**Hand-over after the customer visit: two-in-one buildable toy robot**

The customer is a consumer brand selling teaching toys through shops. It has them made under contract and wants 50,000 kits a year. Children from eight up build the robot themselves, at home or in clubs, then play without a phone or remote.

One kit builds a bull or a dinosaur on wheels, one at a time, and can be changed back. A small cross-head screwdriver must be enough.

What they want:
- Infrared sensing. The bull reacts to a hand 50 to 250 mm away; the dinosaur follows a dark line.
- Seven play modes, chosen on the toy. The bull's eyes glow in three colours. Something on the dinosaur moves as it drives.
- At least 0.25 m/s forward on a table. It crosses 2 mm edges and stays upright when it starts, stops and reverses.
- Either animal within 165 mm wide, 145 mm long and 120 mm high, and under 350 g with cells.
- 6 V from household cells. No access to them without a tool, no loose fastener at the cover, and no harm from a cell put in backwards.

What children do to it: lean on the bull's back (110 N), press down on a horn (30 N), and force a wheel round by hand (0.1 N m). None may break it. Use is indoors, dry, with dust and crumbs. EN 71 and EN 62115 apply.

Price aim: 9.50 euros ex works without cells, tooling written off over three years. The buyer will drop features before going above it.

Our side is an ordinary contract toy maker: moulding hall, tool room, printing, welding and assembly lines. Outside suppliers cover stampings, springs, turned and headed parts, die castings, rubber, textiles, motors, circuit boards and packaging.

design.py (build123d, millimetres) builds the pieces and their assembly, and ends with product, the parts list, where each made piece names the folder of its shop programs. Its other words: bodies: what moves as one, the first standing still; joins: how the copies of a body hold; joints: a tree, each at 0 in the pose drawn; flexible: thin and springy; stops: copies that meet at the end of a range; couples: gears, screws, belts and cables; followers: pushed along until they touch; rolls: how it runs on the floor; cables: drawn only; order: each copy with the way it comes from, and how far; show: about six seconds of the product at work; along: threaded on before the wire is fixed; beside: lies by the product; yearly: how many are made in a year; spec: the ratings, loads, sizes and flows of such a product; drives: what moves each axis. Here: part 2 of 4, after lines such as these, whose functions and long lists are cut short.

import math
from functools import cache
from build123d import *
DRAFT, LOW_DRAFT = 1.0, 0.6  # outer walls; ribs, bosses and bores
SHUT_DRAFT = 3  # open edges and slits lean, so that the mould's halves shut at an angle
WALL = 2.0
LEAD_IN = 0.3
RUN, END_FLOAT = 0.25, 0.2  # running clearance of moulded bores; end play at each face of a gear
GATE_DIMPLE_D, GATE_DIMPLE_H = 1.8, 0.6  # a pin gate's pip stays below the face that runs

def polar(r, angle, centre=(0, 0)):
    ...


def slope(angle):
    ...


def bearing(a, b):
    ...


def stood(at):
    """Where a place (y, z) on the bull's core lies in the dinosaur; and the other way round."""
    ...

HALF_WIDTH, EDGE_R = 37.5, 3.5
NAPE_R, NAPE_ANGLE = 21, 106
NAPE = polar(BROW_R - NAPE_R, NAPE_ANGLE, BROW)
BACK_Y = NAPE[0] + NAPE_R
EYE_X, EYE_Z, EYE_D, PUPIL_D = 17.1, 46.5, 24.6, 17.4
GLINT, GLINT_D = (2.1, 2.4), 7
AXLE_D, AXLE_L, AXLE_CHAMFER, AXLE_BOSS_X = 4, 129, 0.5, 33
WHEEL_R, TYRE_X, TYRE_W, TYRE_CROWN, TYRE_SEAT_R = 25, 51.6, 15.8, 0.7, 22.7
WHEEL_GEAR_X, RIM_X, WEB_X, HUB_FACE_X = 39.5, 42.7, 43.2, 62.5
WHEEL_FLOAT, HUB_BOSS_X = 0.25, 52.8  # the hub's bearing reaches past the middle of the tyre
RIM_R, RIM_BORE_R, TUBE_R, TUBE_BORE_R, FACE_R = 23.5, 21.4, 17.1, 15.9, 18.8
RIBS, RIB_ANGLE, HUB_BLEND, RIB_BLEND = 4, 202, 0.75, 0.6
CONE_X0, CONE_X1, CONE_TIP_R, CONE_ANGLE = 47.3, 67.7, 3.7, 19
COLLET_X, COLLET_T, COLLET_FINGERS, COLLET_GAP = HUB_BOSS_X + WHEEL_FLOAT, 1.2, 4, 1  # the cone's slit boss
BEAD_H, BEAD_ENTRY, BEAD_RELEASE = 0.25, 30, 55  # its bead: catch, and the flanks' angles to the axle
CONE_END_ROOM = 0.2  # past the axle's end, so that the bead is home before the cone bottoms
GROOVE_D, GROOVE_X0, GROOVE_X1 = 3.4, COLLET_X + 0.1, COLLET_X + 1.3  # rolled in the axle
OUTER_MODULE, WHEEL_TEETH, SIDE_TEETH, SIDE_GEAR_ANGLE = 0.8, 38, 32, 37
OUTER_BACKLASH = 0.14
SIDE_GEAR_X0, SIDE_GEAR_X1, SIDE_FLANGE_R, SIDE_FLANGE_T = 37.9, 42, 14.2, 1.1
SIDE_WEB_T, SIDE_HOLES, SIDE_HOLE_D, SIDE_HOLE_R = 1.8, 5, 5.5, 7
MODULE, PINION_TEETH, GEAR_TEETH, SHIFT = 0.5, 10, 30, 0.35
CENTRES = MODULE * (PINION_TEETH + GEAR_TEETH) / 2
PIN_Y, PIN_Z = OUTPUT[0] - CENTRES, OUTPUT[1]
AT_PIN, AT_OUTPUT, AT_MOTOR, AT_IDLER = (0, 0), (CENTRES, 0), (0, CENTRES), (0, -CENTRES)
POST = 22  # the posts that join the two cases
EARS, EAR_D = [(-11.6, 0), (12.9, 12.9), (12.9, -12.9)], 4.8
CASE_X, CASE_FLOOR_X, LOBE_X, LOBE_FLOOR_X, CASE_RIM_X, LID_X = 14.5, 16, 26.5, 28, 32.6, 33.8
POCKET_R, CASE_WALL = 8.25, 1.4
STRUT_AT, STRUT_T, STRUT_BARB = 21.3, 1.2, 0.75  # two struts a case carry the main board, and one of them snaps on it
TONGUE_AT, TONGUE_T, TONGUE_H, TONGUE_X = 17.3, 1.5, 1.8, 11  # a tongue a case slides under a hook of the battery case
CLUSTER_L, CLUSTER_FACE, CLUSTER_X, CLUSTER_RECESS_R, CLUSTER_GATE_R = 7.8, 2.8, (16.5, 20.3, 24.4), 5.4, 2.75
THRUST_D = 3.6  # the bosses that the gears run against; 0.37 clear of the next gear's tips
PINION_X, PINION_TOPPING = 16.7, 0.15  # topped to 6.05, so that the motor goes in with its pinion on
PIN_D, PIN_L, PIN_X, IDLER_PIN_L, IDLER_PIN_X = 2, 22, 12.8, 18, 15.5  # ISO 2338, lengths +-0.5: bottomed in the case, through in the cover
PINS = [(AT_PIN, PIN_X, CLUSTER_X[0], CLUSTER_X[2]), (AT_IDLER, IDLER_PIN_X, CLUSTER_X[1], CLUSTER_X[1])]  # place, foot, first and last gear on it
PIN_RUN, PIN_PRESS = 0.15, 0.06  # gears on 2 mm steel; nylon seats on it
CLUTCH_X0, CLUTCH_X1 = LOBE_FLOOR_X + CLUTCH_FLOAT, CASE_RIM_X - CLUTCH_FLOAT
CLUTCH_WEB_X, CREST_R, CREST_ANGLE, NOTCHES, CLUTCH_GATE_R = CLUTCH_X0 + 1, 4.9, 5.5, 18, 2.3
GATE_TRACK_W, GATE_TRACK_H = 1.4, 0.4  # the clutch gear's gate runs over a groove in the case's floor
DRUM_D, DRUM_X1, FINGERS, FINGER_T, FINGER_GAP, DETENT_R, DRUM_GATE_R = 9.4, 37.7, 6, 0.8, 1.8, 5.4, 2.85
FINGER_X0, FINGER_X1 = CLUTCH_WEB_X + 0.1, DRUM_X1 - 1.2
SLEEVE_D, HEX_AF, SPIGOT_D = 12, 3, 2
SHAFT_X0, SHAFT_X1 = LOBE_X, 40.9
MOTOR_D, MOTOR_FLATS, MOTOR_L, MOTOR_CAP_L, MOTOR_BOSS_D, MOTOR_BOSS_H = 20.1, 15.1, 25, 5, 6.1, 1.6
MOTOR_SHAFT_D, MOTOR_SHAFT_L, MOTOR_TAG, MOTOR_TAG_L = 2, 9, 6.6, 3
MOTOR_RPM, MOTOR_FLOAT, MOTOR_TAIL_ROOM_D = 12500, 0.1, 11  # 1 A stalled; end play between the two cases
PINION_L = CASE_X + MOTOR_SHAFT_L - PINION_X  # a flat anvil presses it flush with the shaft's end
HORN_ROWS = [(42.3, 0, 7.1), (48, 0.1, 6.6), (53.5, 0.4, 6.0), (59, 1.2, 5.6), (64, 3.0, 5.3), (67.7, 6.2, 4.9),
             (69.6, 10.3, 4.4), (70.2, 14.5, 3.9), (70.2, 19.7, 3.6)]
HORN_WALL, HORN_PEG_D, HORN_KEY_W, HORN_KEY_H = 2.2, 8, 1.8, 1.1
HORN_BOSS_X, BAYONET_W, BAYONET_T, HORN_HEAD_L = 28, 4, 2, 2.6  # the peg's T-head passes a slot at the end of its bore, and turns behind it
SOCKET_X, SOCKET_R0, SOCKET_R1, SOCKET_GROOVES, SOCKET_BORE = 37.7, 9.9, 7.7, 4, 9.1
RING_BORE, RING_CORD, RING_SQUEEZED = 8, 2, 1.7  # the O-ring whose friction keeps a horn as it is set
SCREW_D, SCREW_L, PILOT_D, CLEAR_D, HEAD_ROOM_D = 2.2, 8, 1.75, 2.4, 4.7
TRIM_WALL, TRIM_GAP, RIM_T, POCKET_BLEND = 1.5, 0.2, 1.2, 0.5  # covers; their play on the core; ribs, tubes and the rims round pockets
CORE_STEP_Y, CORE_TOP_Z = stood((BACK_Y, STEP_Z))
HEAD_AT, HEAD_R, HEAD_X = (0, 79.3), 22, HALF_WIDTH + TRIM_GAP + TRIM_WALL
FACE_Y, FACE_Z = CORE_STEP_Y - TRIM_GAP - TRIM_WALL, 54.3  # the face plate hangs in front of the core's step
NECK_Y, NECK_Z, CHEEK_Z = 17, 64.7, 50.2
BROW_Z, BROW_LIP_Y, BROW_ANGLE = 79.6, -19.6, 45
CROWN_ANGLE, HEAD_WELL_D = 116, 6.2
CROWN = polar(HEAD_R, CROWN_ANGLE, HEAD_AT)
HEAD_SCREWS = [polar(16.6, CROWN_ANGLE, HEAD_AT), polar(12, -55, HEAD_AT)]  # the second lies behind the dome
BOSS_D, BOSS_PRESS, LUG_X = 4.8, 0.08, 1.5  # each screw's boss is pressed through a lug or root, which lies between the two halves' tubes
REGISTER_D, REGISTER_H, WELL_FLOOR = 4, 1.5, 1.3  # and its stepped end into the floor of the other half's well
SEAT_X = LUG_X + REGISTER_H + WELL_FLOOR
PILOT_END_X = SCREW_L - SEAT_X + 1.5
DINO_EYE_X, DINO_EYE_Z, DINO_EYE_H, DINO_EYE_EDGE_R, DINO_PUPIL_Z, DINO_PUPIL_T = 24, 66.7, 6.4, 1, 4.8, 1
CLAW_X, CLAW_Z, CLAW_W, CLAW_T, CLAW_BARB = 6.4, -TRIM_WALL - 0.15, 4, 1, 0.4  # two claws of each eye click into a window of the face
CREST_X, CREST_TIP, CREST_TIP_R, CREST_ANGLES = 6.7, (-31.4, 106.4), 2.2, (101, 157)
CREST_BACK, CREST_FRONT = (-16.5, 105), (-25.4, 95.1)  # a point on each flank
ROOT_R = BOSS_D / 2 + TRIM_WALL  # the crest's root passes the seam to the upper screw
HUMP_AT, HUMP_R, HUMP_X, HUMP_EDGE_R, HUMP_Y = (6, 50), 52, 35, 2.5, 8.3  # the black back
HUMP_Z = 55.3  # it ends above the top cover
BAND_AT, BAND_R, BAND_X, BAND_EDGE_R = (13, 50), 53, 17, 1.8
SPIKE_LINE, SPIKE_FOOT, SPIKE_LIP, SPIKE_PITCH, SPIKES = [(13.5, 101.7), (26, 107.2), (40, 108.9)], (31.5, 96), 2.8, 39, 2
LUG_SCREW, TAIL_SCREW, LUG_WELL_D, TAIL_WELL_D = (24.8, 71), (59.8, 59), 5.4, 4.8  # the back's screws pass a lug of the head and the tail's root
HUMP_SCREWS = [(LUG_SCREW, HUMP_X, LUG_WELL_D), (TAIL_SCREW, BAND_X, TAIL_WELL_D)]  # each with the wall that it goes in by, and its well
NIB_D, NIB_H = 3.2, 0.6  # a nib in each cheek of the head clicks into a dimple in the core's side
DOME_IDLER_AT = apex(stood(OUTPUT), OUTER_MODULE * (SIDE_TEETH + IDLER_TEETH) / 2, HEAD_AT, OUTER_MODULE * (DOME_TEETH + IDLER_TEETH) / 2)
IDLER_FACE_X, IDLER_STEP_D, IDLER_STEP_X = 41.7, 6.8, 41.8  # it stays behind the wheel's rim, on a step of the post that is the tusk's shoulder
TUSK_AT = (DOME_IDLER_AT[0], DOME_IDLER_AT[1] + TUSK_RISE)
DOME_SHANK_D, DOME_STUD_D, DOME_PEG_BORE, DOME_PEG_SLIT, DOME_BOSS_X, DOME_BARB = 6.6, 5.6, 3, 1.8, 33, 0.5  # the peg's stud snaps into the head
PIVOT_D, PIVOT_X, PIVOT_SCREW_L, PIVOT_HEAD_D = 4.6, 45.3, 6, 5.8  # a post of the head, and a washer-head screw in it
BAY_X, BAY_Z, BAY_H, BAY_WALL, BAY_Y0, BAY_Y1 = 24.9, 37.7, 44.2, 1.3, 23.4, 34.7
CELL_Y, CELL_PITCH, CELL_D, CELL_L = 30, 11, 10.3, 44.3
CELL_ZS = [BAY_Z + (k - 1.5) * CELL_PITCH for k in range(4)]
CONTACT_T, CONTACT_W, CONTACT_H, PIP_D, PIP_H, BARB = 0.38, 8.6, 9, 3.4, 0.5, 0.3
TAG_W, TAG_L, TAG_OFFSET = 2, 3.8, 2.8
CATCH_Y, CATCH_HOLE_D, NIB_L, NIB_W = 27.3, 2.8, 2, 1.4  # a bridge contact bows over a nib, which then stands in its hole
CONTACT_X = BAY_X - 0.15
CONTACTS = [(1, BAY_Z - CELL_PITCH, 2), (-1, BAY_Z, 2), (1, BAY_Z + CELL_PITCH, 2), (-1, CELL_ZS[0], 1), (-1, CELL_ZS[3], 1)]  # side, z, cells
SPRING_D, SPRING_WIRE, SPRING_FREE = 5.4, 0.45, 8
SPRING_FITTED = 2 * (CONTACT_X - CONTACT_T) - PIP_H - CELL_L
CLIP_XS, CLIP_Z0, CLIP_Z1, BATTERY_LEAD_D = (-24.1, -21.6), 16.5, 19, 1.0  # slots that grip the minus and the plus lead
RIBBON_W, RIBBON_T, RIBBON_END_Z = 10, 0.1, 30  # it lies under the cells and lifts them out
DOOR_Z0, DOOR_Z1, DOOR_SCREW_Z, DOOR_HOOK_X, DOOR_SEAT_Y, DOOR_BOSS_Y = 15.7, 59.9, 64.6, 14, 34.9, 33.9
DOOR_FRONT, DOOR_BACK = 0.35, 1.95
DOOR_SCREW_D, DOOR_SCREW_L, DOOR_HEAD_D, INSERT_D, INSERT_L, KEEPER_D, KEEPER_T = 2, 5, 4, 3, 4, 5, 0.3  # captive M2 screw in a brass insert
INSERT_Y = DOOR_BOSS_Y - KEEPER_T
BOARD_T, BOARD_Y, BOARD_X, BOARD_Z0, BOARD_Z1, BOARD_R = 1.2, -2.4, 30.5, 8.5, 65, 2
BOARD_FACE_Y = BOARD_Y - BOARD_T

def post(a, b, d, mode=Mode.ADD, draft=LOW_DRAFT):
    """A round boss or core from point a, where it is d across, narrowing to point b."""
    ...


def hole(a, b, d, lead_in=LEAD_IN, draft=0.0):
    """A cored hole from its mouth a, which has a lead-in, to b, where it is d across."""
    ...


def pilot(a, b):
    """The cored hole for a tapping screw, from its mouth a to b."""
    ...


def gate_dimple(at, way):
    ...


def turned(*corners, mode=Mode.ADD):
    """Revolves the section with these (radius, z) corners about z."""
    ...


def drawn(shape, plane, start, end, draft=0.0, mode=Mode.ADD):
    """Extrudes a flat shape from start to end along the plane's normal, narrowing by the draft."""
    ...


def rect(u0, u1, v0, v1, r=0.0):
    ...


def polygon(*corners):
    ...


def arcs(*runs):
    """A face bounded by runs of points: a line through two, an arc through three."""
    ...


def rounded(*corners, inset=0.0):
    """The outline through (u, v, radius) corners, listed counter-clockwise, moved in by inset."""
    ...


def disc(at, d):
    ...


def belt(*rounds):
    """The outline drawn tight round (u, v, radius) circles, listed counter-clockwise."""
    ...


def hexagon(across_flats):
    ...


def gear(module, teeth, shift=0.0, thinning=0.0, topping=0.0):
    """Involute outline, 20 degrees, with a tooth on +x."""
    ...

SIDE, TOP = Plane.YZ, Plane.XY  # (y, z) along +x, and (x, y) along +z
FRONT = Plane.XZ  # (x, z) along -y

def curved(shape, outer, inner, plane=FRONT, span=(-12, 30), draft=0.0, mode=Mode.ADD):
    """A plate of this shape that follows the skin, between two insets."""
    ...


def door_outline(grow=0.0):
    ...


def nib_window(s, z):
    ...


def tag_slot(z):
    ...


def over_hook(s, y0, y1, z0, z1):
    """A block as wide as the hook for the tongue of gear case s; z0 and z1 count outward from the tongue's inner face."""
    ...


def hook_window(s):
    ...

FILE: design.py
def make_battery_case():
    low, high, floor = BAY_Z - BAY_H / 2, BAY_Z + BAY_H / 2, BAY_Y0 + BAY_WALL
    with BuildPart() as case:
        drawn(rect(-BAY_X - BAY_WALL, BAY_X + BAY_WALL, low - BAY_WALL, high + BAY_WALL, 1.5), FRONT, -BAY_Y1, -BAY_Y0, LOW_DRAFT)
        post((0, INSERT_Y, DOOR_SCREW_Z), (0, INSERT_Y - INSERT_L - 2.3, DOOR_SCREW_Z), 2 * INSERT_D + 0.2)
        drawn(rect(-2.2, 2.2, high + 0.5, DOOR_SCREW_Z - 1.8), FRONT, -INSERT_Y, INSERT_L + 2.3 - INSERT_Y, LOW_DRAFT)
        hole((0, INSERT_Y, DOOR_SCREW_Z), (0, INSERT_Y - INSERT_L - 1, DOOR_SCREW_Z), INSERT_D, 0)
        with BuildPart(mode=Mode.SUBTRACT) as bay:
            drawn(rect(-BAY_X, BAY_X, low, high), FRONT, -BAY_Y1, -floor, LOW_DRAFT)
            fillet(bay.edges().filter_by(lambda e: e.center().Y < BAY_Y1 - 0.1), BAY_WALL / 2)
        for k in (-1, 0, 1):  # ridges between the cells, with a way for the ribbon
            z = BAY_Z + k * CELL_PITCH
            for s in (-1, 1):
                drawn(rect(*sorted((s * (RIBBON_W / 2 + 1), s * 16)), z - 0.75, z + 0.75), FRONT, -floor, -floor - 2.8, 4)
        for s, z, cells in CONTACTS:  # grooved ribs hold each contact, and stand proud of its pip, so that only a plus pole reaches it
            edge, give = (CONTACT_W + (cells - 1) * CELL_PITCH) / 2 + BARB, (BAY_Y1 - floor) * slope(LOW_DRAFT)
            for t in (-1, 1):
                rib = rect(*sorted((s * (CONTACT_X - 1.52), s * (BAY_X + 0.5))), *sorted((z + t * (edge - 1.2), z + t * (edge + 1.2))))
                drawn(rib, FRONT, -floor, -BAY_Y1, LOW_DRAFT)
            groove = rect(*sorted((s * (CONTACT_X - CONTACT_T - give), s * (CONTACT_X + give))), z - edge, z + edge)
            drawn(groove, FRONT, -BAY_Y1, -floor, LOW_DRAFT, Mode.SUBTRACT)
            if cells == 2:  # the nib, with a window in the floor to form its ledge
                ledge = CATCH_Y - NIB_L / 2
                nib = [(BAY_X, ledge), (CONTACT_X - CONTACT_T, ledge), (CONTACT_X - CONTACT_T, ledge + 0.4), (BAY_X, ledge + NIB_L + 0.4)]
                drawn(Face(Wire.make_polygon([(s * x, y) for x, y in nib])), TOP, z - NIB_W / 2, z + NIB_W / 2)
                add(nib_window(s, z), mode=Mode.SUBTRACT)
            else:  # slot for the solder tag; the lead on it keeps the contact in
                add(tag_slot(z), mode=Mode.SUBTRACT)
        for x in (-CASE_FLOOR_X - 1, CASE_FLOOR_X + 1):  # these bear on the gear cases
            drawn(rect(x - 0.6, x + 0.6, PIN_Z - 5.5, PIN_Z + 5.5), FRONT, -BAY_Y0, -PIN_Y - POCKET_R - CASE_WALL + 0.1)
        for s in (-1, 1):  # hooks for the gear cases' tongues, each with a window in the floor to form its lip
            add(over_hook(s, BAY_Y0 - TONGUE_H - 1.2, BAY_Y0, -1.2, 1.1))
            add(hook_window(s), mode=Mode.SUBTRACT)
        drawn(rect(CLIP_XS[0] - 1.6, CLIP_XS[1] + 1.6, CLIP_Z0, CLIP_Z1), FRONT, -BAY_Y0, 2 - BAY_Y0)
        for x in CLIP_XS:
            drawn(rect(x - BATTERY_LEAD_D / 2, x + BATTERY_LEAD_D / 2, CLIP_Z0, CLIP_Z1), FRONT, -BAY_Y0, 2 - BAY_Y0, mode=Mode.SUBTRACT)
        for x in (-DOOR_HOOK_X, DOOR_HOOK_X):  # room for the door's hooks
            drawn(rect(x - 3.3, x + 3.3, low - 2, low + 1), FRONT, -BAY_Y1, 1.8 - BAY_Y1, mode=Mode.SUBTRACT)
    return case.part


def make_battery_door():
    back = (-BAY_Y1 + 3, -BACK_Y - 1)
    with BuildPart() as door:
        curved(door_outline(-0.2), DOOR_FRONT, DOOR_BACK, span=back)
        post((0, DOOR_SEAT_Y + 0.6, DOOR_SCREW_Z), (0, DOOR_BOSS_Y, DOOR_SCREW_Z), DOOR_HEAD_D + 2.4)
        hole((0, BACK_Y, DOOR_SCREW_Z), (0, DOOR_SEAT_Y, DOOR_SCREW_Z), DOOR_HEAD_D + 0.4, 0)
        hole((0, BACK_Y, DOOR_SCREW_Z), (0, DOOR_BOSS_Y, DOOR_SCREW_Z), CLEAR_D, 0)
        for x in (-DOOR_HOOK_X, DOOR_HOOK_X):
            drawn(rect(x - 3, x + 3, DOOR_Z0 + 0.4, DOOR_Z0 + 1.5), FRONT, -BAY_Y1 - 1, 0.8 - BAY_Y1)
            drawn(rect(x - 3, x + 3, DOOR_Z0 - 1, DOOR_Z0 + 1.5), FRONT, -BAY_Y1 - 0.3, 0.8 - BAY_Y1)
        for k in range(3):  # thumb ridges
            z = DOOR_Z1 - 6 - 2.5 * k
            drawn(rect(-8, 8, z - 0.6, z + 0.6, 0.5), FRONT, 0.5 - BACK_Y, -BACK_Y - 0.1)
    return door.part


def make_pull_ribbon():
    """Glued to the floor at its lower end; it runs up under the cells, round the top one and back down under the door."""
    r, top, foot = CELL_Y - BAY_Y0 - BAY_WALL, CELL_ZS[3], CELL_ZS[0] - CELL_D / 2 + BAY_WALL / 2
    with BuildPart() as ribbon:
        with BuildSketch(SIDE):
            for inset, mode in ((0, Mode.ADD), (RIBBON_T, Mode.SUBTRACT)):
                add(disc((CELL_Y, top), 2 * (r - inset)) + rect(CELL_Y - r + inset, CELL_Y + r - inset, foot, top), mode=mode)
            add(rect(CELL_Y, BACK_Y, foot, RIBBON_END_Z), mode=Mode.SUBTRACT)
        extrude(amount=RIBBON_W / 2, both=True)
    return ribbon.part


def contact_corners(cells):
    """(x, y, radius) round a contact for one or two cells; -y leads into the case, and an end contact has its solder tag there."""
    x, y0, y1 = (CONTACT_W + (cells - 1) * CELL_PITCH) / 2, BAY_Y0 + BAY_WALL - CELL_Y, CONTACT_H / 2
    edge = [(x, y0, 0.3), (x, -1.5, 0.3), (x + BARB, 0.5, 0.3), (x + BARB, 2, 0.3), (x, 2.6, 0.3), (x, y1, 0.5)]
    tag = [(s * TAG_W / 2 - TAG_OFFSET, y0 - reach, r) for s, reach, r in ((-1, 0, 0.2), (-1, TAG_L, 0.6), (1, TAG_L, 0.6), (1, 0, 0.2))]
    return edge + [(-u, v, r) for u, v, r in edge[::-1]] + (tag if cells == 1 else [])


def pip_places(cells):
    return [((k - (cells - 1) / 2) * CELL_PITCH, 0) for k in range(cells)]


def contact(cells):
    corners = contact_corners(cells)
    with BuildPart() as plate:
        with BuildSketch() as blank:
            Polygon(*(c[:2] for c in corners), align=None)
            for x, y, r in corners:
                fillet(blank.vertices().sort_by_distance((x, y))[0], r)
        extrude(amount=CONTACT_T)
        for at in pip_places(cells):  # a pip meets a plus pole, or centres a spring
            post((*at, CONTACT_T), (*at, CONTACT_T + PIP_H), PIP_D + 2 * PIP_H, draft=45)
            post((*at, 0), (*at, PIP_H), PIP_D + 2 * PIP_H, Mode.SUBTRACT, draft=45)
        if cells == 2:
            hole((0, CATCH_Y - CELL_Y, 0), (0, CATCH_Y - CELL_Y, CONTACT_T), CATCH_HOLE_D, 0)
    return plate.part


def make_bridge_contact():
    return contact(2)


def make_end_contact():
    return contact(1)


def make_cell_spring():
    with BuildPart() as spring:
        r = SPRING_D / 2
        turned((r - SPRING_WIRE, 0), (r, 0), (r, SPRING_FITTED), (r - SPRING_WIRE, SPRING_FITTED))
    return spring.part


# ---------------------------------------------------------------- gearbox

def gear_tray(grow):
    upper, lower = (*AT_MOTOR, POCKET_R + grow), (*AT_IDLER, POCKET_R + grow)
    return belt(upper, (0, POST, 3.3 + grow), upper, lower, (0, -POST, 3.3 + grow), lower)


def gear_lobes():
    """What stands out from the tray at its rim: the output gear's room and the screw ears."""
    return [disc(AT_OUTPUT, 2 * (POCKET_R + CASE_WALL)), *(belt((u, v, EAR_D / 2), (0.62 * u, 0.62 * v, CASE_WALL / 2)) for u, v in EARS)]


def motor_outline(shrink, at=(0, 0)):
    """The can's section, moved in by half of shrink all round; the end cap is 1 smaller than the can."""
    half = (MOTOR_FLATS - shrink) / 2
    return disc(at, MOTOR_D - shrink) & rect(-MOTOR_D, MOTOR_D, at[1] - half, at[1] + half)


def board_struts():
    """The upper strut only bears on the main board; the lower one passes a notch in it, and takes its edge between a shoulder and a barb."""
    back, front, inner, outer = BOARD_Y - PIN_Y, BOARD_FACE_Y - PIN_Y - 0.1, STRUT_T / 2 - STRUT_AT, -STRUT_T / 2 - STRUT_AT
    barb = inner + STRUT_BARB
    return [rect(back, -2, -inner, -outer),
            polygon((-2, outer), (-2, inner), (back + 1.6, inner), (back + 0.9, barb), (back, barb), (back, inner), (front, inner),
                    (front, barb), (front - 0.25, barb), (front - 1.4, inner - 0.15), (front - 1.4, outer))]


def make_gear_case():
    tail, cap_flat = MOTOR_L - CASE_X + MOTOR_FLOAT, (MOTOR_FLATS - 1) / 2 + 0.1  # the other motor's end cap
    with BuildPart() as case:
        with BuildPart() as tongue:  # a rib along the tray's back, which runs on past its floor
            floor = BAY_Y0 - PIN_Y
            drawn(rect(6, floor + 0.1, -TONGUE_AT - TONGUE_T / 2, -TONGUE_AT + TONGUE_T / 2), TOP, CASE_RIM_X, TONGUE_X, LOW_DRAFT)
            drawn(rect(0, floor - TONGUE_H, -POST, 0), TOP, CASE_X, TONGUE_X, mode=Mode.SUBTRACT)
            chamfer(tongue.faces().sort_by(Axis.Z)[0].edges(), LEAD_IN)
            drawn(rect(floor, floor + 1, -POST, 0), TOP, CASE_RIM_X, CASE_X, mode=Mode.SUBTRACT)
        drawn(gear_tray(CASE_WALL), TOP, CASE_RIM_X, CASE_X, LOW_DRAFT)
        for lobe in (*gear_lobes(), *board_struts()):
            drawn(lobe, TOP, CASE_RIM_X, LOBE_X, LOW_DRAFT)
        front, back, cheek = BOARD_FACE_Y - PIN_Y, BOARD_Y - PIN_Y + 0.5, BOARD_X + 0.1  # a cheek beside the board's edge keeps it from turning off the barbs
        drawn(polygon((front - 1, CASE_RIM_X), (front - 1, cheek + 0.6), (front, cheek), (back, cheek), (back, CASE_RIM_X)), FRONT, STRUT_AT, STRUT_AT - 2.6)
        drawn(gear_tray(0), TOP, CASE_RIM_X, CASE_FLOOR_X, LOW_DRAFT, Mode.SUBTRACT)
        post((*AT_OUTPUT, CASE_RIM_X), (*AT_OUTPUT, LOBE_FLOOR_X), 2 * POCKET_R, Mode.SUBTRACT)
        hole((*AT_OUTPUT, LOBE_FLOOR_X), (*AT_OUTPUT, LOBE_X), SPIGOT_D + PIN_RUN, 0.15)
        track = disc(AT_OUTPUT, 2 * CLUTCH_GATE_R + GATE_TRACK_W) - disc(AT_OUTPUT, 2 * CLUTCH_GATE_R - GATE_TRACK_W)
        drawn(track, TOP, LOBE_FLOOR_X, LOBE_FLOOR_X - GATE_TRACK_H, mode=Mode.SUBTRACT)
        for at in EARS:
            pilot((*at, CASE_RIM_X), (*at, LOBE_X))
        # Own motor: a hole for its front boss and a pad against one flat
        hole((*AT_MOTOR, CASE_X), (*AT_MOTOR, CASE_FLOOR_X), MOTOR_BOSS_D + 0.1)
        flat = CENTRES - MOTOR_FLATS / 2 - 0.1
        drawn(rect(-5, 5, flat - 1.4, flat), TOP, CASE_X, CASE_X - 7, LOW_DRAFT)
        # Other motor: a cradle and a pad hold its end cap's rim, and four ribs stop it
        with BuildPart():
            drawn((motor_outline(-1.6, AT_IDLER) - motor_outline(0.85, AT_IDLER)) & rect(-CENTRES, CENTRES, -4.3, 0), TOP, CASE_X, tail - 2.4, LOW_DRAFT)
            drawn(rect(-3, 3, -CENTRES - cap_flat - 1.2, -CENTRES - cap_flat), TOP, CASE_X, tail - 2.4, LOW_DRAFT)
            drawn(motor_outline(0, AT_IDLER), TOP, tail - 2.4, tail - 1.6, 30, Mode.SUBTRACT)
        for u in (-2.4, 2.4):
            for s in (-1, 1):
                drawn(rect(u - 0.6, u + 0.6, *sorted(s * r - CENTRES for r in (MOTOR_TAIL_ROOM_D / 2, cap_flat + 0.5))), TOP, CASE_X, tail, LOW_DRAFT)
        # Seats of the two gear pins
        post((*AT_PIN, CASE_X), (*AT_PIN, PIN_X - 1.1), 4.2)
        for at, foot, first, _ in PINS:
            post((*at, CASE_FLOOR_X), (*at, first - END_FLOAT), THRUST_D)
            hole((*at, first - END_FLOAT), (*at, foot + 2.6), PIN_D + 0.04, 0.2, LOW_DRAFT)
            hole((*at, foot + 2.6), (*at, foot), PIN_D - PIN_PRESS, 0)
        # One post takes a screw's head and the other its thread, so two like cases go together
        post((0, POST, CASE_X), (0, POST, 0), HEAD_ROOM_D + 2.6)
        post((0, POST, CASE_FLOOR_X), (0, POST, 2.3), HEAD_ROOM_D + 0.2, Mode.SUBTRACT)
        hole((0, POST, 0), (0, POST, 1), 4.8, 0.2)
        hole((0, POST, 1), (0, POST, 2.3), CLEAR_D, 0)
        post((0, -POST, CASE_X), (0, -POST, -1), 4.95)
        pilot((0, -POST, -1), (0, -POST, 6.5))
        post((0, -POST, CASE_FLOOR_X), (0, -POST, 6.5), 2.4, Mode.SUBTRACT)
    return case.part


def make_gear_cover():
    with BuildPart() as cover:
        for shape in (gear_tray(CASE_WALL), *gear_lobes()):
            drawn(shape, TOP, CASE_RIM_X, LID_X)
        sleeve_end = HALF_WIDTH - 0.2
        post((*AT_OUTPUT, LID_X), (*AT_OUTPUT, sleeve_end), SLEEVE_D)
        journal_d = DRUM_D - 2 * (sleeve_end - FINGER_X0) * slope(LOW_DRAFT)
        hole((*AT_OUTPUT, CASE_RIM_X), (*AT_OUTPUT, sleeve_end), journal_d + 0.2, 0, 2)  # it bears at the drum's closed end, and clears the fingers
        for at, _, _, last in PINS:
            post((*at, CASE_RIM_X), (*at, last + CLUSTER_L + END_FLOAT), THRUST_D)
            post((*at, LID_X), (*at, LID_X + 1.3), 4.2)
            hole((*at, last + CLUSTER_L + END_FLOAT), (*at, LID_X + 1.3), PIN_D - PIN_PRESS, 0.2)
        for at in EARS:
            hole((*at, LID_X), (*at, CASE_RIM_X), CLEAR_D, 0)
    return cover.part


def pinion_teeth(topping=0.0):
    return gear(MODULE, PINION_TEETH, SHIFT, 0.01, topping)


def wheel_teeth():
    return gear(MODULE, GEAR_TEETH, -SHIFT, 0.08)


def make_motor_pinion():
    with BuildPart() as pinion:
        drawn(pinion_teeth(PINION_TOPPING), TOP, 0, PINION_L)
        hole((0, 0, 0), (0, 0, PINION_L), MOTOR_SHAFT_D - PIN_PRESS, 0.2)
    return pinion.part


def make_cluster_gear():
    r = CLUSTER_RECESS_R
    with BuildPart() as cluster:
        drawn(wheel_teeth(), TOP, 0, CLUSTER_FACE)
        turned((3.4, CLUSTER_FACE), (3.5, 1.9), (r - 0.1, 1.9), (r, CLUSTER_FACE), mode=Mode.SUBTRACT)
        turned((THRUST_D / 2 + 0.1, 0), (THRUST_D / 2 + 0.2, GATE_DIMPLE_H), (r - 0.1, GATE_DIMPLE_H), (r, 0), mode=Mode.SUBTRACT)  # the gate lies in this recess
        drawn(pinion_teeth(), TOP, CLUSTER_FACE, CLUSTER_L)
        hole((0, 0, 0), (0, 0, CLUSTER_L), PIN_D + PIN_RUN, 0.2)
    return cluster.part


def detent(grow=0.0):
    """A rib with 45 degree flanks and a 0.3 land, on +x."""
    tip, foot = DETENT_R + grow, DRUM_D / 2 - 0.3
    return Face(Wire.make_polygon([(foot, foot - tip - 0.15), (tip, -0.15), (tip, 0.15), (foot, tip + 0.15 - foot)]))


def make_clutch_gear():
    """The last gear: a cup that turns on the shaft's spigot, and drives the clutch hub by notches that run its whole depth.
    The crests between them lean out as a lifted finger does, so a rib bears along its length and end play hardly changes its lift."""
    crest = CREST_R + (CLUTCH_X1 - 0.5 - CLUTCH_WEB_X) * slope(CREST_ANGLE)
    with BuildPart() as cup:
        drawn(wheel_teeth(), TOP, CLUTCH_X0, CLUTCH_X1)
        turned((0, CLUTCH_WEB_X), (CREST_R, CLUTCH_WEB_X), (crest, CLUTCH_X1 - 0.5), (DETENT_R + 0.2, CLUTCH_X1), (0, CLUTCH_X1), mode=Mode.SUBTRACT)
        with BuildSketch(TOP.offset(CLUTCH_WEB_X)):
            with PolarLocations(0, NOTCHES):
                add(detent(0.03))
        extrude(amount=CLUTCH_X1 - CLUTCH_WEB_X, mode=Mode.SUBTRACT)
        post((0, 0, CLUTCH_WEB_X), (0, 0, CLUTCH_X1), SPIGOT_D + 2.6)
        post((0, 0, CLUTCH_WEB_X), (0, 0, CLUTCH_WEB_X + GATE_DIMPLE_H), 2 * CLUTCH_GATE_R + GATE_DIMPLE_D, draft=20)
        gate_dimple((CLUTCH_GATE_R, 0, CLUTCH_X0), (0, 0, 1))
        hole((0, 0, CLUTCH_X1), (0, 0, CLUTCH_X0), SPIGOT_D + PIN_RUN, 0.15)
    return cup.part


def finger_gaps():
    with BuildPart() as gaps:
        for k in range(FINGERS):
            drawn(rect(3, DETENT_R, -FINGER_GAP / 2, FINGER_GAP / 2).rotate(Axis.Z, 360 * (k + 0.5) / FINGERS), TOP, FINGER_X0, FINGER_X1, SHUT_DRAFT)
    return gaps.part


def make_clutch_hub():
    """A drum slit into sprung fingers. Their ribs, 3.2 long, lift 0.5 out of the gear's notches at about 0.07 N m, either way round.
    It goes in at any angle and clicks home at the first turn; the ribs' ends lie under the gear cover, which keeps the hub in."""
    with BuildPart() as hub:
        post((0, 0, FINGER_X0), (0, 0, DRUM_X1), DRUM_D)
        chamfer(hub.edges().group_by(Axis.Z)[-1], LEAD_IN)
        for k in range(FINGERS):
            drawn(detent().rotate(Axis.Z, 360 * k / FINGERS), TOP, FINGER_X0, CLUTCH_X1)
        post((0, 0, FINGER_X0), (0, 0, FINGER_X1), DRUM_D - 2 * FINGER_T, Mode.SUBTRACT, 1.5)
        add(finger_gaps(), mode=Mode.SUBTRACT)
        post((0, 0, FINGER_X1), (0, 0, CLUTCH_X1), HEX_AF + 2.2)
        drawn(hexagon(HEX_AF - 0.06), TOP, DRUM_X1, CLUTCH_X1, mode=Mode.SUBTRACT)
        gate_dimple((0, DRUM_GATE_R, DRUM_X1), (0, 0, -1))
    return hub.part


def output_shaft_profile():
    r, corner = SPIGOT_D / 2, HEX_AF / math.sqrt(3) + 0.02
    return [(0, SHAFT_X0), (r - 0.2, SHAFT_X0), (r, SHAFT_X0 + 0.2), (r, CLUTCH_X1), (corner, CLUTCH_X1 + 1.2),
            (corner, SHAFT_X1 - 0.3), (corner - 0.3, SHAFT_X1), (0, SHAFT_X1)]

def make_output_shaft():
    with BuildPart() as shaft:
        turned(*output_shaft_profile())
        drawn(hexagon(HEX_AF), TOP, SHAFT_X0, SHAFT_X1, mode=Mode.INTERSECT)
    return shaft.part


# ---------------------------------------------------------------- wheels

def make_side_gear():
    """It pushes on by hand; the wheel's gear overlaps its flange and keeps it on."""
    web, ring_bore = SIDE_GEAR_X0 + SIDE_FLANGE_T, OUTER_MODULE * (SIDE_TEETH - 2.5) - 2.8
    with BuildPart() as side_gear:
        post((0, 0, SIDE_GEAR_X0), (0, 0, web), 2 * SIDE_FLANGE_R, draft=0)
        fillet(side_gear.edges().filter_by(GeomType.CIRCLE), 0.3)
        drawn(gear(OUTER_MODULE, SIDE_TEETH, 0, OUTER_BACKLASH / 2), TOP, web, SIDE_GEAR_X1, LOW_DRAFT)
        post((0, 0, SIDE_GEAR_X1), (0, 0, SIDE_GEAR_X0 + SIDE_WEB_T), ring_bore, Mode.SUBTRACT, DRAFT)
        post((0, 0, web), (0, 0, SIDE_GEAR_X1), 6.2, draft=DRAFT)
        with BuildSketch(TOP.offset(SIDE_GEAR_X0)):
            with PolarLocations(SIDE_HOLE_R, SIDE_HOLES):
                Circle(SIDE_HOLE_D / 2)
        extrude(amount=SIDE_WEB_T, mode=Mode.SUBTRACT)
        post((0, 0, SIDE_GEAR_X0), (0, 0, SIDE_GEAR_X0 + GATE_TRACK_H), 2 * DRUM_GATE_R + GATE_TRACK_W, Mode.SUBTRACT)  # room for the clutch hub's gate
        drawn(hexagon(HEX_AF - 0.02), TOP, SIDE_GEAR_X0, SHAFT_X1, mode=Mode.SUBTRACT)  # blind, so that it shuts the shaft in
    return side_gear.part


def make_wheel_hub():
    tyre_in, tyre_out, web_out = TYRE_X - TYRE_W / 2, TYRE_X + TYRE_W / 2, WEB_X + WALL
    ring_bore, fall = OUTER_MODULE * (WHEEL_TEETH - 2.5) - 2.8, 0.2
    crown, eaves = HUB_FACE_X - 0.9, tyre_out - 0.6  # the end of the room between tube and rim
    with BuildPart() as hub:
        turned((0, WEB_X), (TUBE_BORE_R + 0.3, WEB_X), (TUBE_BORE_R + 0.3, WEB_X - 0.3), (TUBE_R, WEB_X - 0.3), (TUBE_R + fall, crown),
               (RIM_BORE_R - fall, eaves), (RIM_BORE_R, RIM_X), (RIM_R - 0.3, RIM_X), (RIM_R, RIM_X + 0.3),
               (RIM_R, tyre_in), (TYRE_SEAT_R + fall, tyre_in), (TYRE_SEAT_R, tyre_out + 0.2), (FACE_R, HUB_FACE_X), (TUBE_BORE_R + 0.2, HUB_FACE_X),
               (TUBE_BORE_R, HUB_FACE_X - 0.2), (TUBE_BORE_R - fall, web_out), (0, web_out))
        for z, r in ((web_out, HUB_BLEND), (crown, 1), (eaves, 2 * HUB_BLEND)):
            fillet(hub.edges().filter_by(GeomType.CIRCLE).filter_by_position(Axis.Z, z - 0.01, z + 0.01), r)
        drawn(gear(OUTER_MODULE, WHEEL_TEETH, 0, OUTER_BACKLASH / 2), TOP, WEB_X, WHEEL_GEAR_X, LOW_DRAFT)
        post((0, 0, WHEEL_GEAR_X), (0, 0, WEB_X), ring_bore, Mode.SUBTRACT, DRAFT)
        post((0, 0, WEB_X), (0, 0, HALF_WIDTH + WHEEL_FLOAT), AXLE_D + 3.2, draft=DRAFT)
        post((0, 0, web_out), (0, 0, HUB_BOSS_X), AXLE_D + 3.2, draft=DRAFT)
        fillet(hub.edges().filter_by(GeomType.CIRCLE).filter_by_position(Axis.Z, WEB_X, web_out).filter_by(lambda e: e.radius < AXLE_D), HUB_BLEND)
        for mouth in (HALF_WIDTH + WHEEL_FLOAT, HUB_BOSS_X):
            hole((0, 0, mouth), (0, 0, WEB_X), AXLE_D + RUN, draft=LOW_DRAFT)
        with BuildPart() as ribs:  # one between rim and tube, one inside the tube
            drawn(rect(TUBE_R - 0.6, RIM_BORE_R + 0.6, -0.68, 0.68), TOP, HUB_FACE_X - 1, RIM_X + 0.4, LOW_DRAFT)
            turned((0, RIM_X), (RIM_R, RIM_X), (RIM_R, tyre_out - 1.5), (FACE_R - 0.5, HUB_FACE_X - 1), (0, HUB_FACE_X - 1), mode=Mode.INTERSECT)
            bore = TUBE_BORE_R - fall
            flank = [(bore + 0.7, 2, 0), (bore, 2, 0), (bore, 0.65, RIB_BLEND), (TUBE_BORE_R - 3.6, 0.65, 0)]
            drawn(rounded(*flank, *((u, -v, r) for u, v, r in flank[::-1])), TOP, web_out - 0.2, HUB_FACE_X - 3.5, LOW_DRAFT)
        for k in range(1, RIBS):
            add(ribs.part.rotate(Axis.Z, 360 * k / RIBS))
        roots = [edge for edge in hub.edges() if edge.geom_type != GeomType.LINE and abs((edge @ 1 - edge @ 0).Z) > TYRE_W / 2]
        fillet([edge for edge in roots if math.hypot((edge @ 0.5).X, (edge @ 0.5).Y) > TUBE_R], RIB_BLEND)
    return hub.part


def make_tyre():
    z0, z1, edge_r, line = TYRE_X - TYRE_W / 2, TYRE_X + TYRE_W / 2, WHEEL_R - TYRE_CROWN, 0.15
    bore_r = TYRE_SEAT_R - 0.55  # moulded 2.4% small, and stretched on
    with BuildPart() as tyre:
        with BuildSketch(Plane.XZ) as section:
            with BuildLine():
                Polyline((edge_r, z0), (bore_r + 0.2, z0), (bore_r, z1), (edge_r, z1))
                Polyline((WHEEL_R, TYRE_X - line), (WHEEL_R - line, TYRE_X), (WHEEL_R, TYRE_X + line))  # the line round the tread
                for z, s in ((z0, -1), (z1, 1)):
                    TangentArc((WHEEL_R, TYRE_X + s * line), (edge_r, z), tangent=(-0.02, s))
            make_face()
            fillet(section.vertices().filter_by(lambda v: abs(v.X - edge_r) < 0.01), 0.5)
        revolve(axis=Axis.Z)
    return tyre.part


def make_axle_cone():
    """It clicks on with about 10 N. A pull of about 40 N on the wheel, whose hub bears on the fingers' ends, takes it off again."""
    tip, land, wall = CONE_X1 - 1.1, 0.8, 1.3
    base_r, r, boss_r = CONE_TIP_R + (tip - CONE_X0 - land) * slope(CONE_ANGLE), AXLE_D / 2, AXLE_D / 2 + COLLET_T
    floor = AXLE_L / 2 + CONE_END_ROOM
    hollow_end = CONE_X0 + (base_r - wall - boss_r - 1.1) / slope(CONE_ANGLE)
    with BuildPart() as cone:
        turned((0, COLLET_X), (boss_r, COLLET_X), (boss_r + 0.1, hollow_end), (boss_r + 1.1, hollow_end), (base_r - wall, CONE_X0), (base_r, CONE_X0),
               (base_r, CONE_X0 + land), (CONE_TIP_R, tip), (CONE_TIP_R - 0.9, CONE_X1), (0, CONE_X1))
        # Slit boss, with a bead that lies in the axle's groove
        turned((0, COLLET_X), (r + 0.2, COLLET_X), (r - BEAD_H, COLLET_X + (BEAD_H + 0.2) / slope(BEAD_ENTRY)), (r - BEAD_H, GROOVE_X1 - BEAD_H / slope(BEAD_RELEASE)),
               (r, GROOVE_X1), (r, floor), (0, floor), mode=Mode.SUBTRACT)
        for k in range(COLLET_FINGERS):
            gap = rect(1, boss_r + 0.5, -COLLET_GAP / 2 - 0.08, COLLET_GAP / 2 + 0.08).rotate(Axis.Z, 360 * k / COLLET_FINGERS)
            drawn(gap, TOP, COLLET_X, hollow_end, LOW_DRAFT, Mode.SUBTRACT)
    return cone.part


def make_axle():
    with BuildPart() as axle:
        Cylinder(AXLE_D / 2, AXLE_L)
        chamfer(axle.edges().filter_by(GeomType.CIRCLE), AXLE_CHAMFER)
        for s in (-1, 1):
            turned((GROOVE_D / 2, s * GROOVE_X0), (AXLE_D, s * GROOVE_X0), (AXLE_D, s * GROOVE_X1), (GROOVE_D / 2, s * GROOVE_X1), mode=Mode.SUBTRACT)
    return axle.part


# ---------------------------------------------------------------- horns: own x points back, y up

def make_horn_socket():
    face = HORN_ROWS[0][0]

    def dome(inset):
        return [(SOCKET_R0 - inset, SOCKET_X), ((SOCKET_R0 + SOCKET_R1) / 2 + 0.35 - inset, (SOCKET_X + face) / 2), (SOCKET_R1 - inset, face)]

    with BuildPart() as socket:
        with BuildSketch(Plane.XZ):
            with BuildLine():
                flank = ThreePointArc(*dome(0))
                Polyline(flank @ 1, (0, face), (0, SOCKET_X), flank @ 0)
            make_face()
        revolve(axis=Axis.Z)
        turned((5.75, SOCKET_X), (5.85, face - 2.3), (6.9, face - 2.3), (SOCKET_R0 - 1.8, SOCKET_X), mode=Mode.SUBTRACT)
        hole((0, 0, face), (0, 0, SOCKET_X), SOCKET_BORE, 0)
        hole((0, 0, SOCKET_X), (0, 0, HALF_WIDTH + RING_SQUEEZED), RING_BORE + 2 * RING_CORD + 1, 0)
        for k in range(SOCKET_GROOVES):
            turn = 360 * k / SOCKET_GROOVES
            groove = Face(Wire([Edge.make_three_point_arc(*dome(0.45)), *Wire.make_polygon([dome(0.45)[2], (12, face), (12, SOCKET_X), dome(0.45)[0]], close=False).edges()]))
            drawn(groove, Plane.XZ.rotated((0, 0, turn)), -HORN_KEY_W / 2, HORN_KEY_W / 2, mode=Mode.SUBTRACT)
        drawn(horn_key(0.05), SIDE, -SOCKET_R0, SOCKET_R0, mode=Mode.SUBTRACT)
    return socket.part


def horn_key(grow=0.0):
    face, w = HORN_ROWS[0][0], HORN_KEY_W / 2 + grow
    return belt((0, face - HORN_KEY_H + 0.6, 0.6 + grow), (w + 0.3, face + 0.3, 0), (-w - 0.3, face + 0.3, 0))


@cache
def horn_sections(count=15):
    """(plane, radius) at even steps along the horn; the plane's x points back."""
    line = Edge.make_spline([(0, rise, out) for out, rise, _ in HORN_ROWS], tangents=[(0, 0, 1), (0, 1, 0)])
    marks = [line.param_at_point((0, rise, out)) for out, rise, _ in HORN_ROWS]
    sections = []
    for k in range(count):
        t = k / (count - 1)
        i = max(j for j in range(len(marks) - 1) if marks[j] <= t + 1e-6)
        share = (t - marks[i]) / (marks[i + 1] - marks[i])
        sections.append((Plane(line @ t, x_dir=(1, 0, 0), z_dir=line % t), HORN_ROWS[i][2] + share * (HORN_ROWS[i + 1][2] - HORN_ROWS[i][2])))
    return sections


@cache
def horn_scoop(wall=HORN_WALL):
    """What is cored out of the horn from behind"""
    wires, inner = [], horn_sections()[1:-1]
    for k, (plane, r) in enumerate(inner):
        w, tilt = r - wall, {0: -2, len(inner) - 1: 2}.get(k, 0)
        lean = Plane(plane.origin, x_dir=plane.x_dir + plane.z_dir * slope(tilt), z_dir=plane.z_dir - plane.x_dir * slope(tilt))
        nose, flare = [polar(w, a) for a in (93, 180, 267)], w + 9 * slope(3)
        wires.append(lean * Wire([Edge.make_three_point_arc(*nose), *Wire.make_polygon([nose[2], (9, -flare), (9, flare), nose[0]], close=False).edges()]))
    return Solid.make_loft(wires)


@cache
def make_right_horn():
    face, r, root, tip = HORN_ROWS[0][0], HORN_PEG_D / 2 - 0.08, SOCKET_BORE / 2 - 0.05, HORN_BOSS_X - HORN_HEAD_L
    neck, shank = BAYONET_W / 2 - 0.1, HORN_BOSS_X + BAYONET_T + 0.3
    with BuildPart() as horn:
        add(Solid.make_loft([plane * Wire.make_circle(radius) for plane, radius in horn_sections()]))
        fillet(horn.faces().sort_by(Axis.Y)[-1].edges(), 1.2)
        add(horn_scoop(), mode=Mode.SUBTRACT)
        shoulder = [(0, face), (8, face + 8 * slope(LOW_DRAFT)), (8, face - 1), (-8, face - 1), (-8, face + 8 * slope(LOW_DRAFT))]
        drawn(Face(Wire.make_polygon([(u, v + 0.01) for u, v in shoulder])), FRONT, -9, 9, mode=Mode.SUBTRACT)  # draft on the shoulder
        with BuildPart():  # peg with a T-head, which comes free when the horn points straight back or forward
            turned((0, tip), (r - 0.6, tip), (r, tip + 0.6), (r, HORN_BOSS_X), (neck, HORN_BOSS_X), (neck, shank), (r - LEAD_IN, shank), (r, shank + LEAD_IN),
                   (r + (SOCKET_X + 1 - shank) * slope(LOW_DRAFT), SOCKET_X + 1), (root, SOCKET_X + 1.6), (root, face + 0.3), (0, face + 0.3))
            for s in (-1, 1):  # flats, with a lead-in
                flat = polygon((s * (neck - 0.5), tip), (s * neck, tip + 0.6), (s * neck, HORN_BOSS_X), (s * 5, HORN_BOSS_X), (s * 5, tip))
                drawn(flat, FRONT, -5, 5, mode=Mode.SUBTRACT)
            drawn(rect(-0.9, 0.9, shank + 1, face - HORN_KEY_H - 0.1, 0.8), SIDE, 5, -1, DRAFT, Mode.SUBTRACT)  # cored from behind
        with BuildPart():
            drawn(horn_key(), SIDE, 0, -SOCKET_R1)
            post((0, 0, face - 2), (0, 0, face + 0.2), 2 * HORN_ROWS[0][2] + 0.2, Mode.INTERSECT, draft=0)
    return horn.part


def make_left_horn():
    with BuildPart() as horn:
        add(make_right_horn().mirror(Plane.XZ))
    return horn.part


# ---------------------------------------------------------------- the dinosaur's trim

def drum(shape, width, edge_r):
    """A right half: this outline drawn out from the seam, with a rounded edge."""
    with BuildPart() as half:
        drawn(shape, SIDE, 0, width, DRAFT)
        fillet(half.faces().sort_by(Axis.X)[-1].edges(), edge_r)
    return half.part


def pocket(shape, mouth_x, floor_x):
    """Cores this outline out from the side, with a blend round its floor."""
    with BuildPart() as core:
        drawn(shape, SIDE, mouth_x, floor_x, LOW_DRAFT)
        fillet(core.faces().filter_by(Axis.X).filter_by_position(Axis.X, floor_x - 0.01, floor_x + 0.01).edges(), POCKET_BLEND)
    add(core.part, mode=Mode.SUBTRACT)


def blend(part, *places):
    """Rounds the inside corner that passes nearest to each place."""
    fillet([min(part.edges(), key=lambda edge: edge.distance_to(at)) for at in places], POCKET_BLEND)


def screw_well(at, s, wall_x, mouth_d):
    """The well down a tube on side s, with the recess for the other half's boss."""
    post((s * wall_x, *at), (s * SEAT_X, *at), mouth_d, Mode.SUBTRACT)
    hole((s * LUG_X, *at), (s * (LUG_X + REGISTER_H), *at), REGISTER_D - BOSS_PRESS)
    hole((s * LUG_X, *at), (s * SEAT_X, *at), CLEAR_D, 0)


def screw_boss(at, s, wall_x, core_d, draft=0):
    """The boss on a tube on side s; the tube is cored from outside."""
    end = (-s * (LUG_X + REGISTER_H), *at)
    with BuildPart() as boss:
        for tip, across, taper in (((-s * LUG_X, *at), BOSS_D, draft), (end, REGISTER_D, 0)):
            post((s * LUG_X, *at), tip, across, draft=taper)
            chamfer(boss.edges().filter_by(GeomType.CIRCLE).sort_by_distance(tip)[0], LEAD_IN)
    add(boss.part)
    post((s * wall_x, *at), (s * PILOT_END_X, *at), core_d, Mode.SUBTRACT)
    pilot(end, (s * PILOT_END_X, *at))


@cache
def head_hull(inset):
    """The right half of the head, less inset all round: a drum about the domes' axis, with the brow, on a neck."""
    z, lip, rear = BROW_Z + inset, BROW_LIP_Y + inset * slope(BROW_ANGLE / 2), FACE_Y + EDGE_R + 2
    chamfer_end = polar(12, 180 - BROW_ANGLE, (lip, z))
    with BuildPart() as half:
        add(drum(disc(HEAD_AT, 2 * (HEAD_R - inset)), HEAD_X - inset, EDGE_R - inset))
        drawn(polygon((rear, z), (lip, z), chamfer_end, (chamfer_end[0], 40), (rear, 40)), SIDE, HEAD_X, 0, DRAFT, Mode.SUBTRACT)
        add(drum(rect(FACE_Y + inset, NECK_Y - inset, 40, BROW_Z + 5), HEAD_X - inset, EDGE_R - inset))
    return half.part


def open_neck():
    """The head is open below. Its cheeks reach down over the core's sides, in front of the side gears."""
    y = TUSK_AT[0]
    drawn(rounded((-25, 35, 0), (25, 35, 0), (25, NECK_Z, 0), (y + 12.5, NECK_Z, 3), (y + 3, CHEEK_Z, 3), (y - 3.5, CHEEK_Z, 3), (y - 6.5, FACE_Z, 3), (-25, FACE_Z, 0)),
          SIDE, HEAD_X, 0, SHUT_DRAFT, Mode.SUBTRACT)


def crest_root(grow=0.0):
    return belt((*HEAD_SCREWS[0], ROOT_R + grow), (*polar(1 - ROOT_R / 2, CROWN_ANGLE, CROWN), ROOT_R / 2 + grow))


def eye_window(grow=0.0):
    x, z = CLAW_X + 0.1 + grow, CLAW_W / 2 + 0.1 + grow
    return rect(DINO_EYE_X - x, DINO_EYE_X + x, DINO_EYE_Z - z, DINO_EYE_Z + z)


@cache
def head_half():
    inside, tube_r = HEAD_X - TRIM_WALL, HEAD_WELL_D / 2 + RIM_T
    with BuildPart() as head:
        add(head_hull(0))
        # Lug for the back
        drawn(belt((*LUG_SCREW, BOSS_D / 2 + 2), (*polar(HEAD_R - 8, bearing(HEAD_AT, LUG_SCREW), HEAD_AT), 7)), SIDE, 0, LUG_X)
        hole((LUG_X, *LUG_SCREW), (0, *LUG_SCREW), BOSS_D - BOSS_PRESS, 0)
        add(head_hull(TRIM_WALL), mode=Mode.SUBTRACT)
        open_neck()
        with BuildPart():  # tubes for the screws; the upper one is joined to the wall
            drawn(belt((*HEAD_SCREWS[0], tube_r), (*CROWN, tube_r - 0.5)), SIDE, inside + 0.1, LUG_X, LOW_DRAFT)
            post((inside + 0.1, *HEAD_SCREWS[1]), (LUG_X, *HEAD_SCREWS[1]), 2 * tube_r)
            add(head_hull(TRIM_WALL / 2), mode=Mode.INTERSECT)
        # Bearing for the dome's peg, and the post for idler and tusk
        post((inside + 0.1, *HEAD_AT), (DOME_BOSS_X, *HEAD_AT), DOME_STUD_D + 3)
        blend(head, *((inside, *polar(tube_r, 45, at)) for at in (HEAD_AT, HEAD_SCREWS[1])),
              (HEAD_X / 2, BROW_LIP_Y + 0.5, BROW_Z + 1), (HEAD_X / 2, BROW_LIP_Y - 0.5, BROW_Z + 2),
              *((HEAD_X / 2, *polar(HEAD_R - TRIM_WALL, CROWN_ANGLE + s * 11, HEAD_AT)) for s in (-1, 1)))
        hole((HEAD_X, *HEAD_AT), (DOME_BOSS_X, *HEAD_AT), DOME_STUD_D + 0.1, 0.15, LOW_DRAFT)
        post((HEAD_X, *DOME_IDLER_AT), (IDLER_STEP_X, *DOME_IDLER_AT), IDLER_STEP_D, draft=DRAFT)
        post((IDLER_STEP_X, *TUSK_AT), (PIVOT_X, *TUSK_AT), PIVOT_D, draft=DRAFT)
        chamfer(head.faces().sort_by(Axis.X)[-1].edges(), 0.15)
        pilot((PIVOT_X, *TUSK_AT), (PIVOT_X - PIVOT_SCREW_L - 0.6, *TUSK_AT))
        # Nib that clicks into the core's side, and a rib that sits on its back
        post((inside, *DOME_IDLER_AT), (HALF_WIDTH - NIB_H, *DOME_IDLER_AT), NIB_D + 2 * TRIM_GAP, draft=45)
        seat_z = CORE_TOP_Z - (HALF_WIDTH - EDGE_R) * slope(DRAFT) + 0.1
        drawn(rect(TUSK_AT[0] - 3, TUSK_AT[0] - 3 + RIM_T, seat_z, seat_z + 6), SIDE, inside + 0.1, HALF_WIDTH - EDGE_R - 4, LOW_DRAFT)
        # Windows for the crest's root and the eye's claws
        drawn(crest_root(0.15), SIDE, 0, LUG_X, mode=Mode.SUBTRACT)
        drawn(eye_window(), FRONT, -FACE_Y + 1, -FACE_Y - TRIM_WALL - 1, mode=Mode.SUBTRACT)
    return head.part


def make_right_head():
    with BuildPart() as head:
        add(head_half())
        for at in HEAD_SCREWS:
            screw_well(at, 1, HEAD_X, HEAD_WELL_D)
    return head.part


def make_left_head():
    with BuildPart() as head:
        add(head_half().mirror(Plane.YZ))
        for at, draft in zip(HEAD_SCREWS, (0, DRAFT)):  # only the first is pressed through a root
            screw_boss(at, -1, HEAD_X, HEAD_WELL_D, draft)
    return head.part


def make_crest():
    """The horn on the forehead: a rim round a middle web."""
    back, front = (polar(HEAD_R + 0.05, a, HEAD_AT) for a in CREST_ANGLES)
    with BuildSketch() as outline:
        add(arcs((back, CREST_BACK, CREST_TIP), (CREST_TIP, CREST_FRONT, front), (front, polar(HEAD_R + 0.05, sum(CREST_ANGLES) / 2, HEAD_AT), back)))
        fillet(outline.vertices().sort_by(Axis.X)[0], CREST_TIP_R)
        offset(amount=-0.5)
        offset(amount=0.5)  # blunts the two feet
    with BuildSketch() as hollow:
        add(outline.sketch)
        offset(amount=-RIM_T - 0.8)
        offset(amount=0.8)
    with BuildPart() as crest:
        drawn(outline.face(), SIDE, 0, CREST_X, LOW_DRAFT)
        pocket(hollow.face(), CREST_X, TRIM_WALL / 2)
        drawn(crest_root() - disc(HEAD_SCREWS[0], BOSS_D - BOSS_PRESS), SIDE, 0, LUG_X)
        mirror(about=Plane.YZ)
    return crest.part


def claw_window(s):
    """The way for the steel that forms a claw's barb; the pupil covers it."""
    flare = (DINO_EYE_H - CLAW_Z) * slope(SHUT_DRAFT)
    return Solid.make_loft([(TOP.offset(z) * rect(*sorted((s * (CLAW_X - grow / 3), s * (CLAW_X + 1 + grow))), -CLAW_W / 2 - grow, CLAW_W / 2 + grow)).outer_wire()
                            for z, grow in ((CLAW_Z, 0), (DINO_EYE_H, flare))], ruled=True)


def make_dinosaur_eye():
    """Own z points forward from the face. The glint stands through the pupil."""
    r, floor, catch = EYE_D / 2, DINO_PUPIL_Z, CLAW_Z
    ceiling, pupil_r, bore_r = floor - RIM_T, PUPIL_D / 2 + 0.1, r - TRIM_WALL
    with BuildPart() as eye:
        turned((bore_r, 0), (r, 0), (r, RIM_T), (r - (DINO_EYE_H - RIM_T) * slope(DRAFT), DINO_EYE_H), (pupil_r + 0.5, DINO_EYE_H), (pupil_r, DINO_EYE_H - 0.5), (pupil_r, floor),
               (0, floor), (0, ceiling), (bore_r - 0.1, ceiling))
        rounds = eye.edges().filter_by(GeomType.CIRCLE).group_by(Axis.Z)
        fillet(rounds[-1].sort_by(SortBy.RADIUS)[-1], DINO_EYE_EDGE_R)
        fillet(eye.edges().filter_by(GeomType.CIRCLE).filter_by_position(Axis.Z, ceiling - 0.01, ceiling + 0.01), TRIM_WALL / 2)
        post((*GLINT, floor), (*GLINT, floor + DINO_PUPIL_T + 0.1), GLINT_D)
        for s in (-1, 1):  # claws
            claw = [(-CLAW_T - 0.2, ceiling), (0, ceiling), (0, catch), (CLAW_BARB, catch), (CLAW_BARB, catch - 0.3), (-0.3, catch - 1.5), (0.1 - CLAW_T, catch - 1.5)]
            drawn(polygon(*((s * (CLAW_X + u), z) for u, z in claw)), Plane.XZ, -CLAW_W / 2, CLAW_W / 2)
            add(claw_window(s), mode=Mode.SUBTRACT)
    return eye.part


def make_dinosaur_pupil():
    with BuildPart() as pupil:
        with BuildSketch():
            Circle(PUPIL_D / 2)
            with Locations(GLINT):
                Circle(GLINT_D / 2 + 0.1, mode=Mode.SUBTRACT)
        extrude(amount=DINO_PUPIL_T)
    return pupil.part


@cache
def hump_hull(inset):
    """The right half of the back, with its raised middle band, less inset all round."""
    with BuildPart() as half:
        add(drum(disc(HUMP_AT, 2 * (HUMP_R - inset)), HUMP_X - inset, HUMP_EDGE_R - inset))
        add(drum(disc(BAND_AT, 2 * (BAND_R - inset)), BAND_X - inset, BAND_EDGE_R - inset))
    return half.part


def open_hump():
    """The back is open toward the head and the core, and its side wall follows both."""
    fall = (HUMP_X - TRIM_WALL) * slope(DRAFT) - TRIM_GAP - 0.1
    nape_y, nape_z = stood(NAPE)
    for room in (polygon((-60, -10), (80, -10), (80, HUMP_Z), (NECK_Y, HUMP_Z), (NECK_Y, HEAD_AT[1]), (HUMP_Y, HEAD_AT[1]), (HUMP_Y, 110), (-60, 110)),
                 disc(HEAD_AT, 2 * (HEAD_R - fall)), belt((nape_y, nape_z, NAPE_R - fall), (0, nape_z, NAPE_R - fall))):
        drawn(room, SIDE, HUMP_X, 0, SHUT_DRAFT, Mode.SUBTRACT)


@cache
def hump_half():
    foot, middle, tip = SPIKE_LINE
    base, under_tip = (foot[0] + 2, SPIKE_FOOT[1]), (tip[0], tip[1] - RIM_T)
    with BuildSketch() as spike:
        add(arcs(SPIKE_LINE, (tip, under_tip), (under_tip, notch := (tip[0] - SPIKE_LIP, under_tip[1] - 0.1)), (notch, SPIKE_FOOT), (SPIKE_FOOT, base), (base, foot)))
        fillet(spike.vertices().filter_by(lambda v: v.X > notch[0] - 0.1), 0.5)
    with BuildSketch() as hollow:
        add(spike.sketch)
        offset(amount=-RIM_T)
        add(disc(BAND_AT, 2 * BAND_R + 0.1), mode=Mode.SUBTRACT)
        fillet(hollow.vertices().sort_by(Axis.X)[0], 0.65)
    with BuildPart() as hump:
        add(hump_hull(0))
        for k in range(SPIKES):
            turn = Axis((*BAND_AT, 0), (0, 0, 1)), -k * SPIKE_PITCH
            drawn(spike.face().rotate(*turn), SIDE, 0, CREST_X, LOW_DRAFT)
            pocket(hollow.face().rotate(*turn), CREST_X, RIM_T)
        add(hump_hull(TRIM_WALL), mode=Mode.SUBTRACT)
        open_hump()
        with BuildPart():  # tubes for the screws; the rear one is joined to the wall
            post((HUMP_X - TRIM_WALL + 0.1, *LUG_SCREW), (LUG_X, *LUG_SCREW), LUG_WELL_D + 2 * RIM_T)
            tube_r, rump = TAIL_WELL_D / 2 + RIM_T, polar(BAND_R, bearing(BAND_AT, TAIL_SCREW), BAND_AT)
            drawn(belt((*TAIL_SCREW, tube_r), (*rump, tube_r - 0.5)), SIDE, BAND_X - TRIM_WALL + 0.1, LUG_X, LOW_DRAFT)
            add(hump_hull(TRIM_WALL / 2), mode=Mode.INTERSECT)
        blend(hump, (HUMP_X - TRIM_WALL, *polar(LUG_WELL_D / 2 + RIM_T, 45, LUG_SCREW)), (BAND_X, *polar(HUMP_R, 45, HUMP_AT)))
    return hump.part


def make_right_back():
    with BuildPart() as back:
        add(hump_half())
        for at, wall_x, well_d in HUMP_SCREWS:
            screw_boss(at, 1, wall_x, well_d)
    return back.part


def make_left_back():
    with BuildPart() as back:
        add(hump_half().mirror(Plane.YZ))
        for at, wall_x, well_d in HUMP_SCREWS:
            screw_well(at, -1, wall_x, well_d)
    return back.part
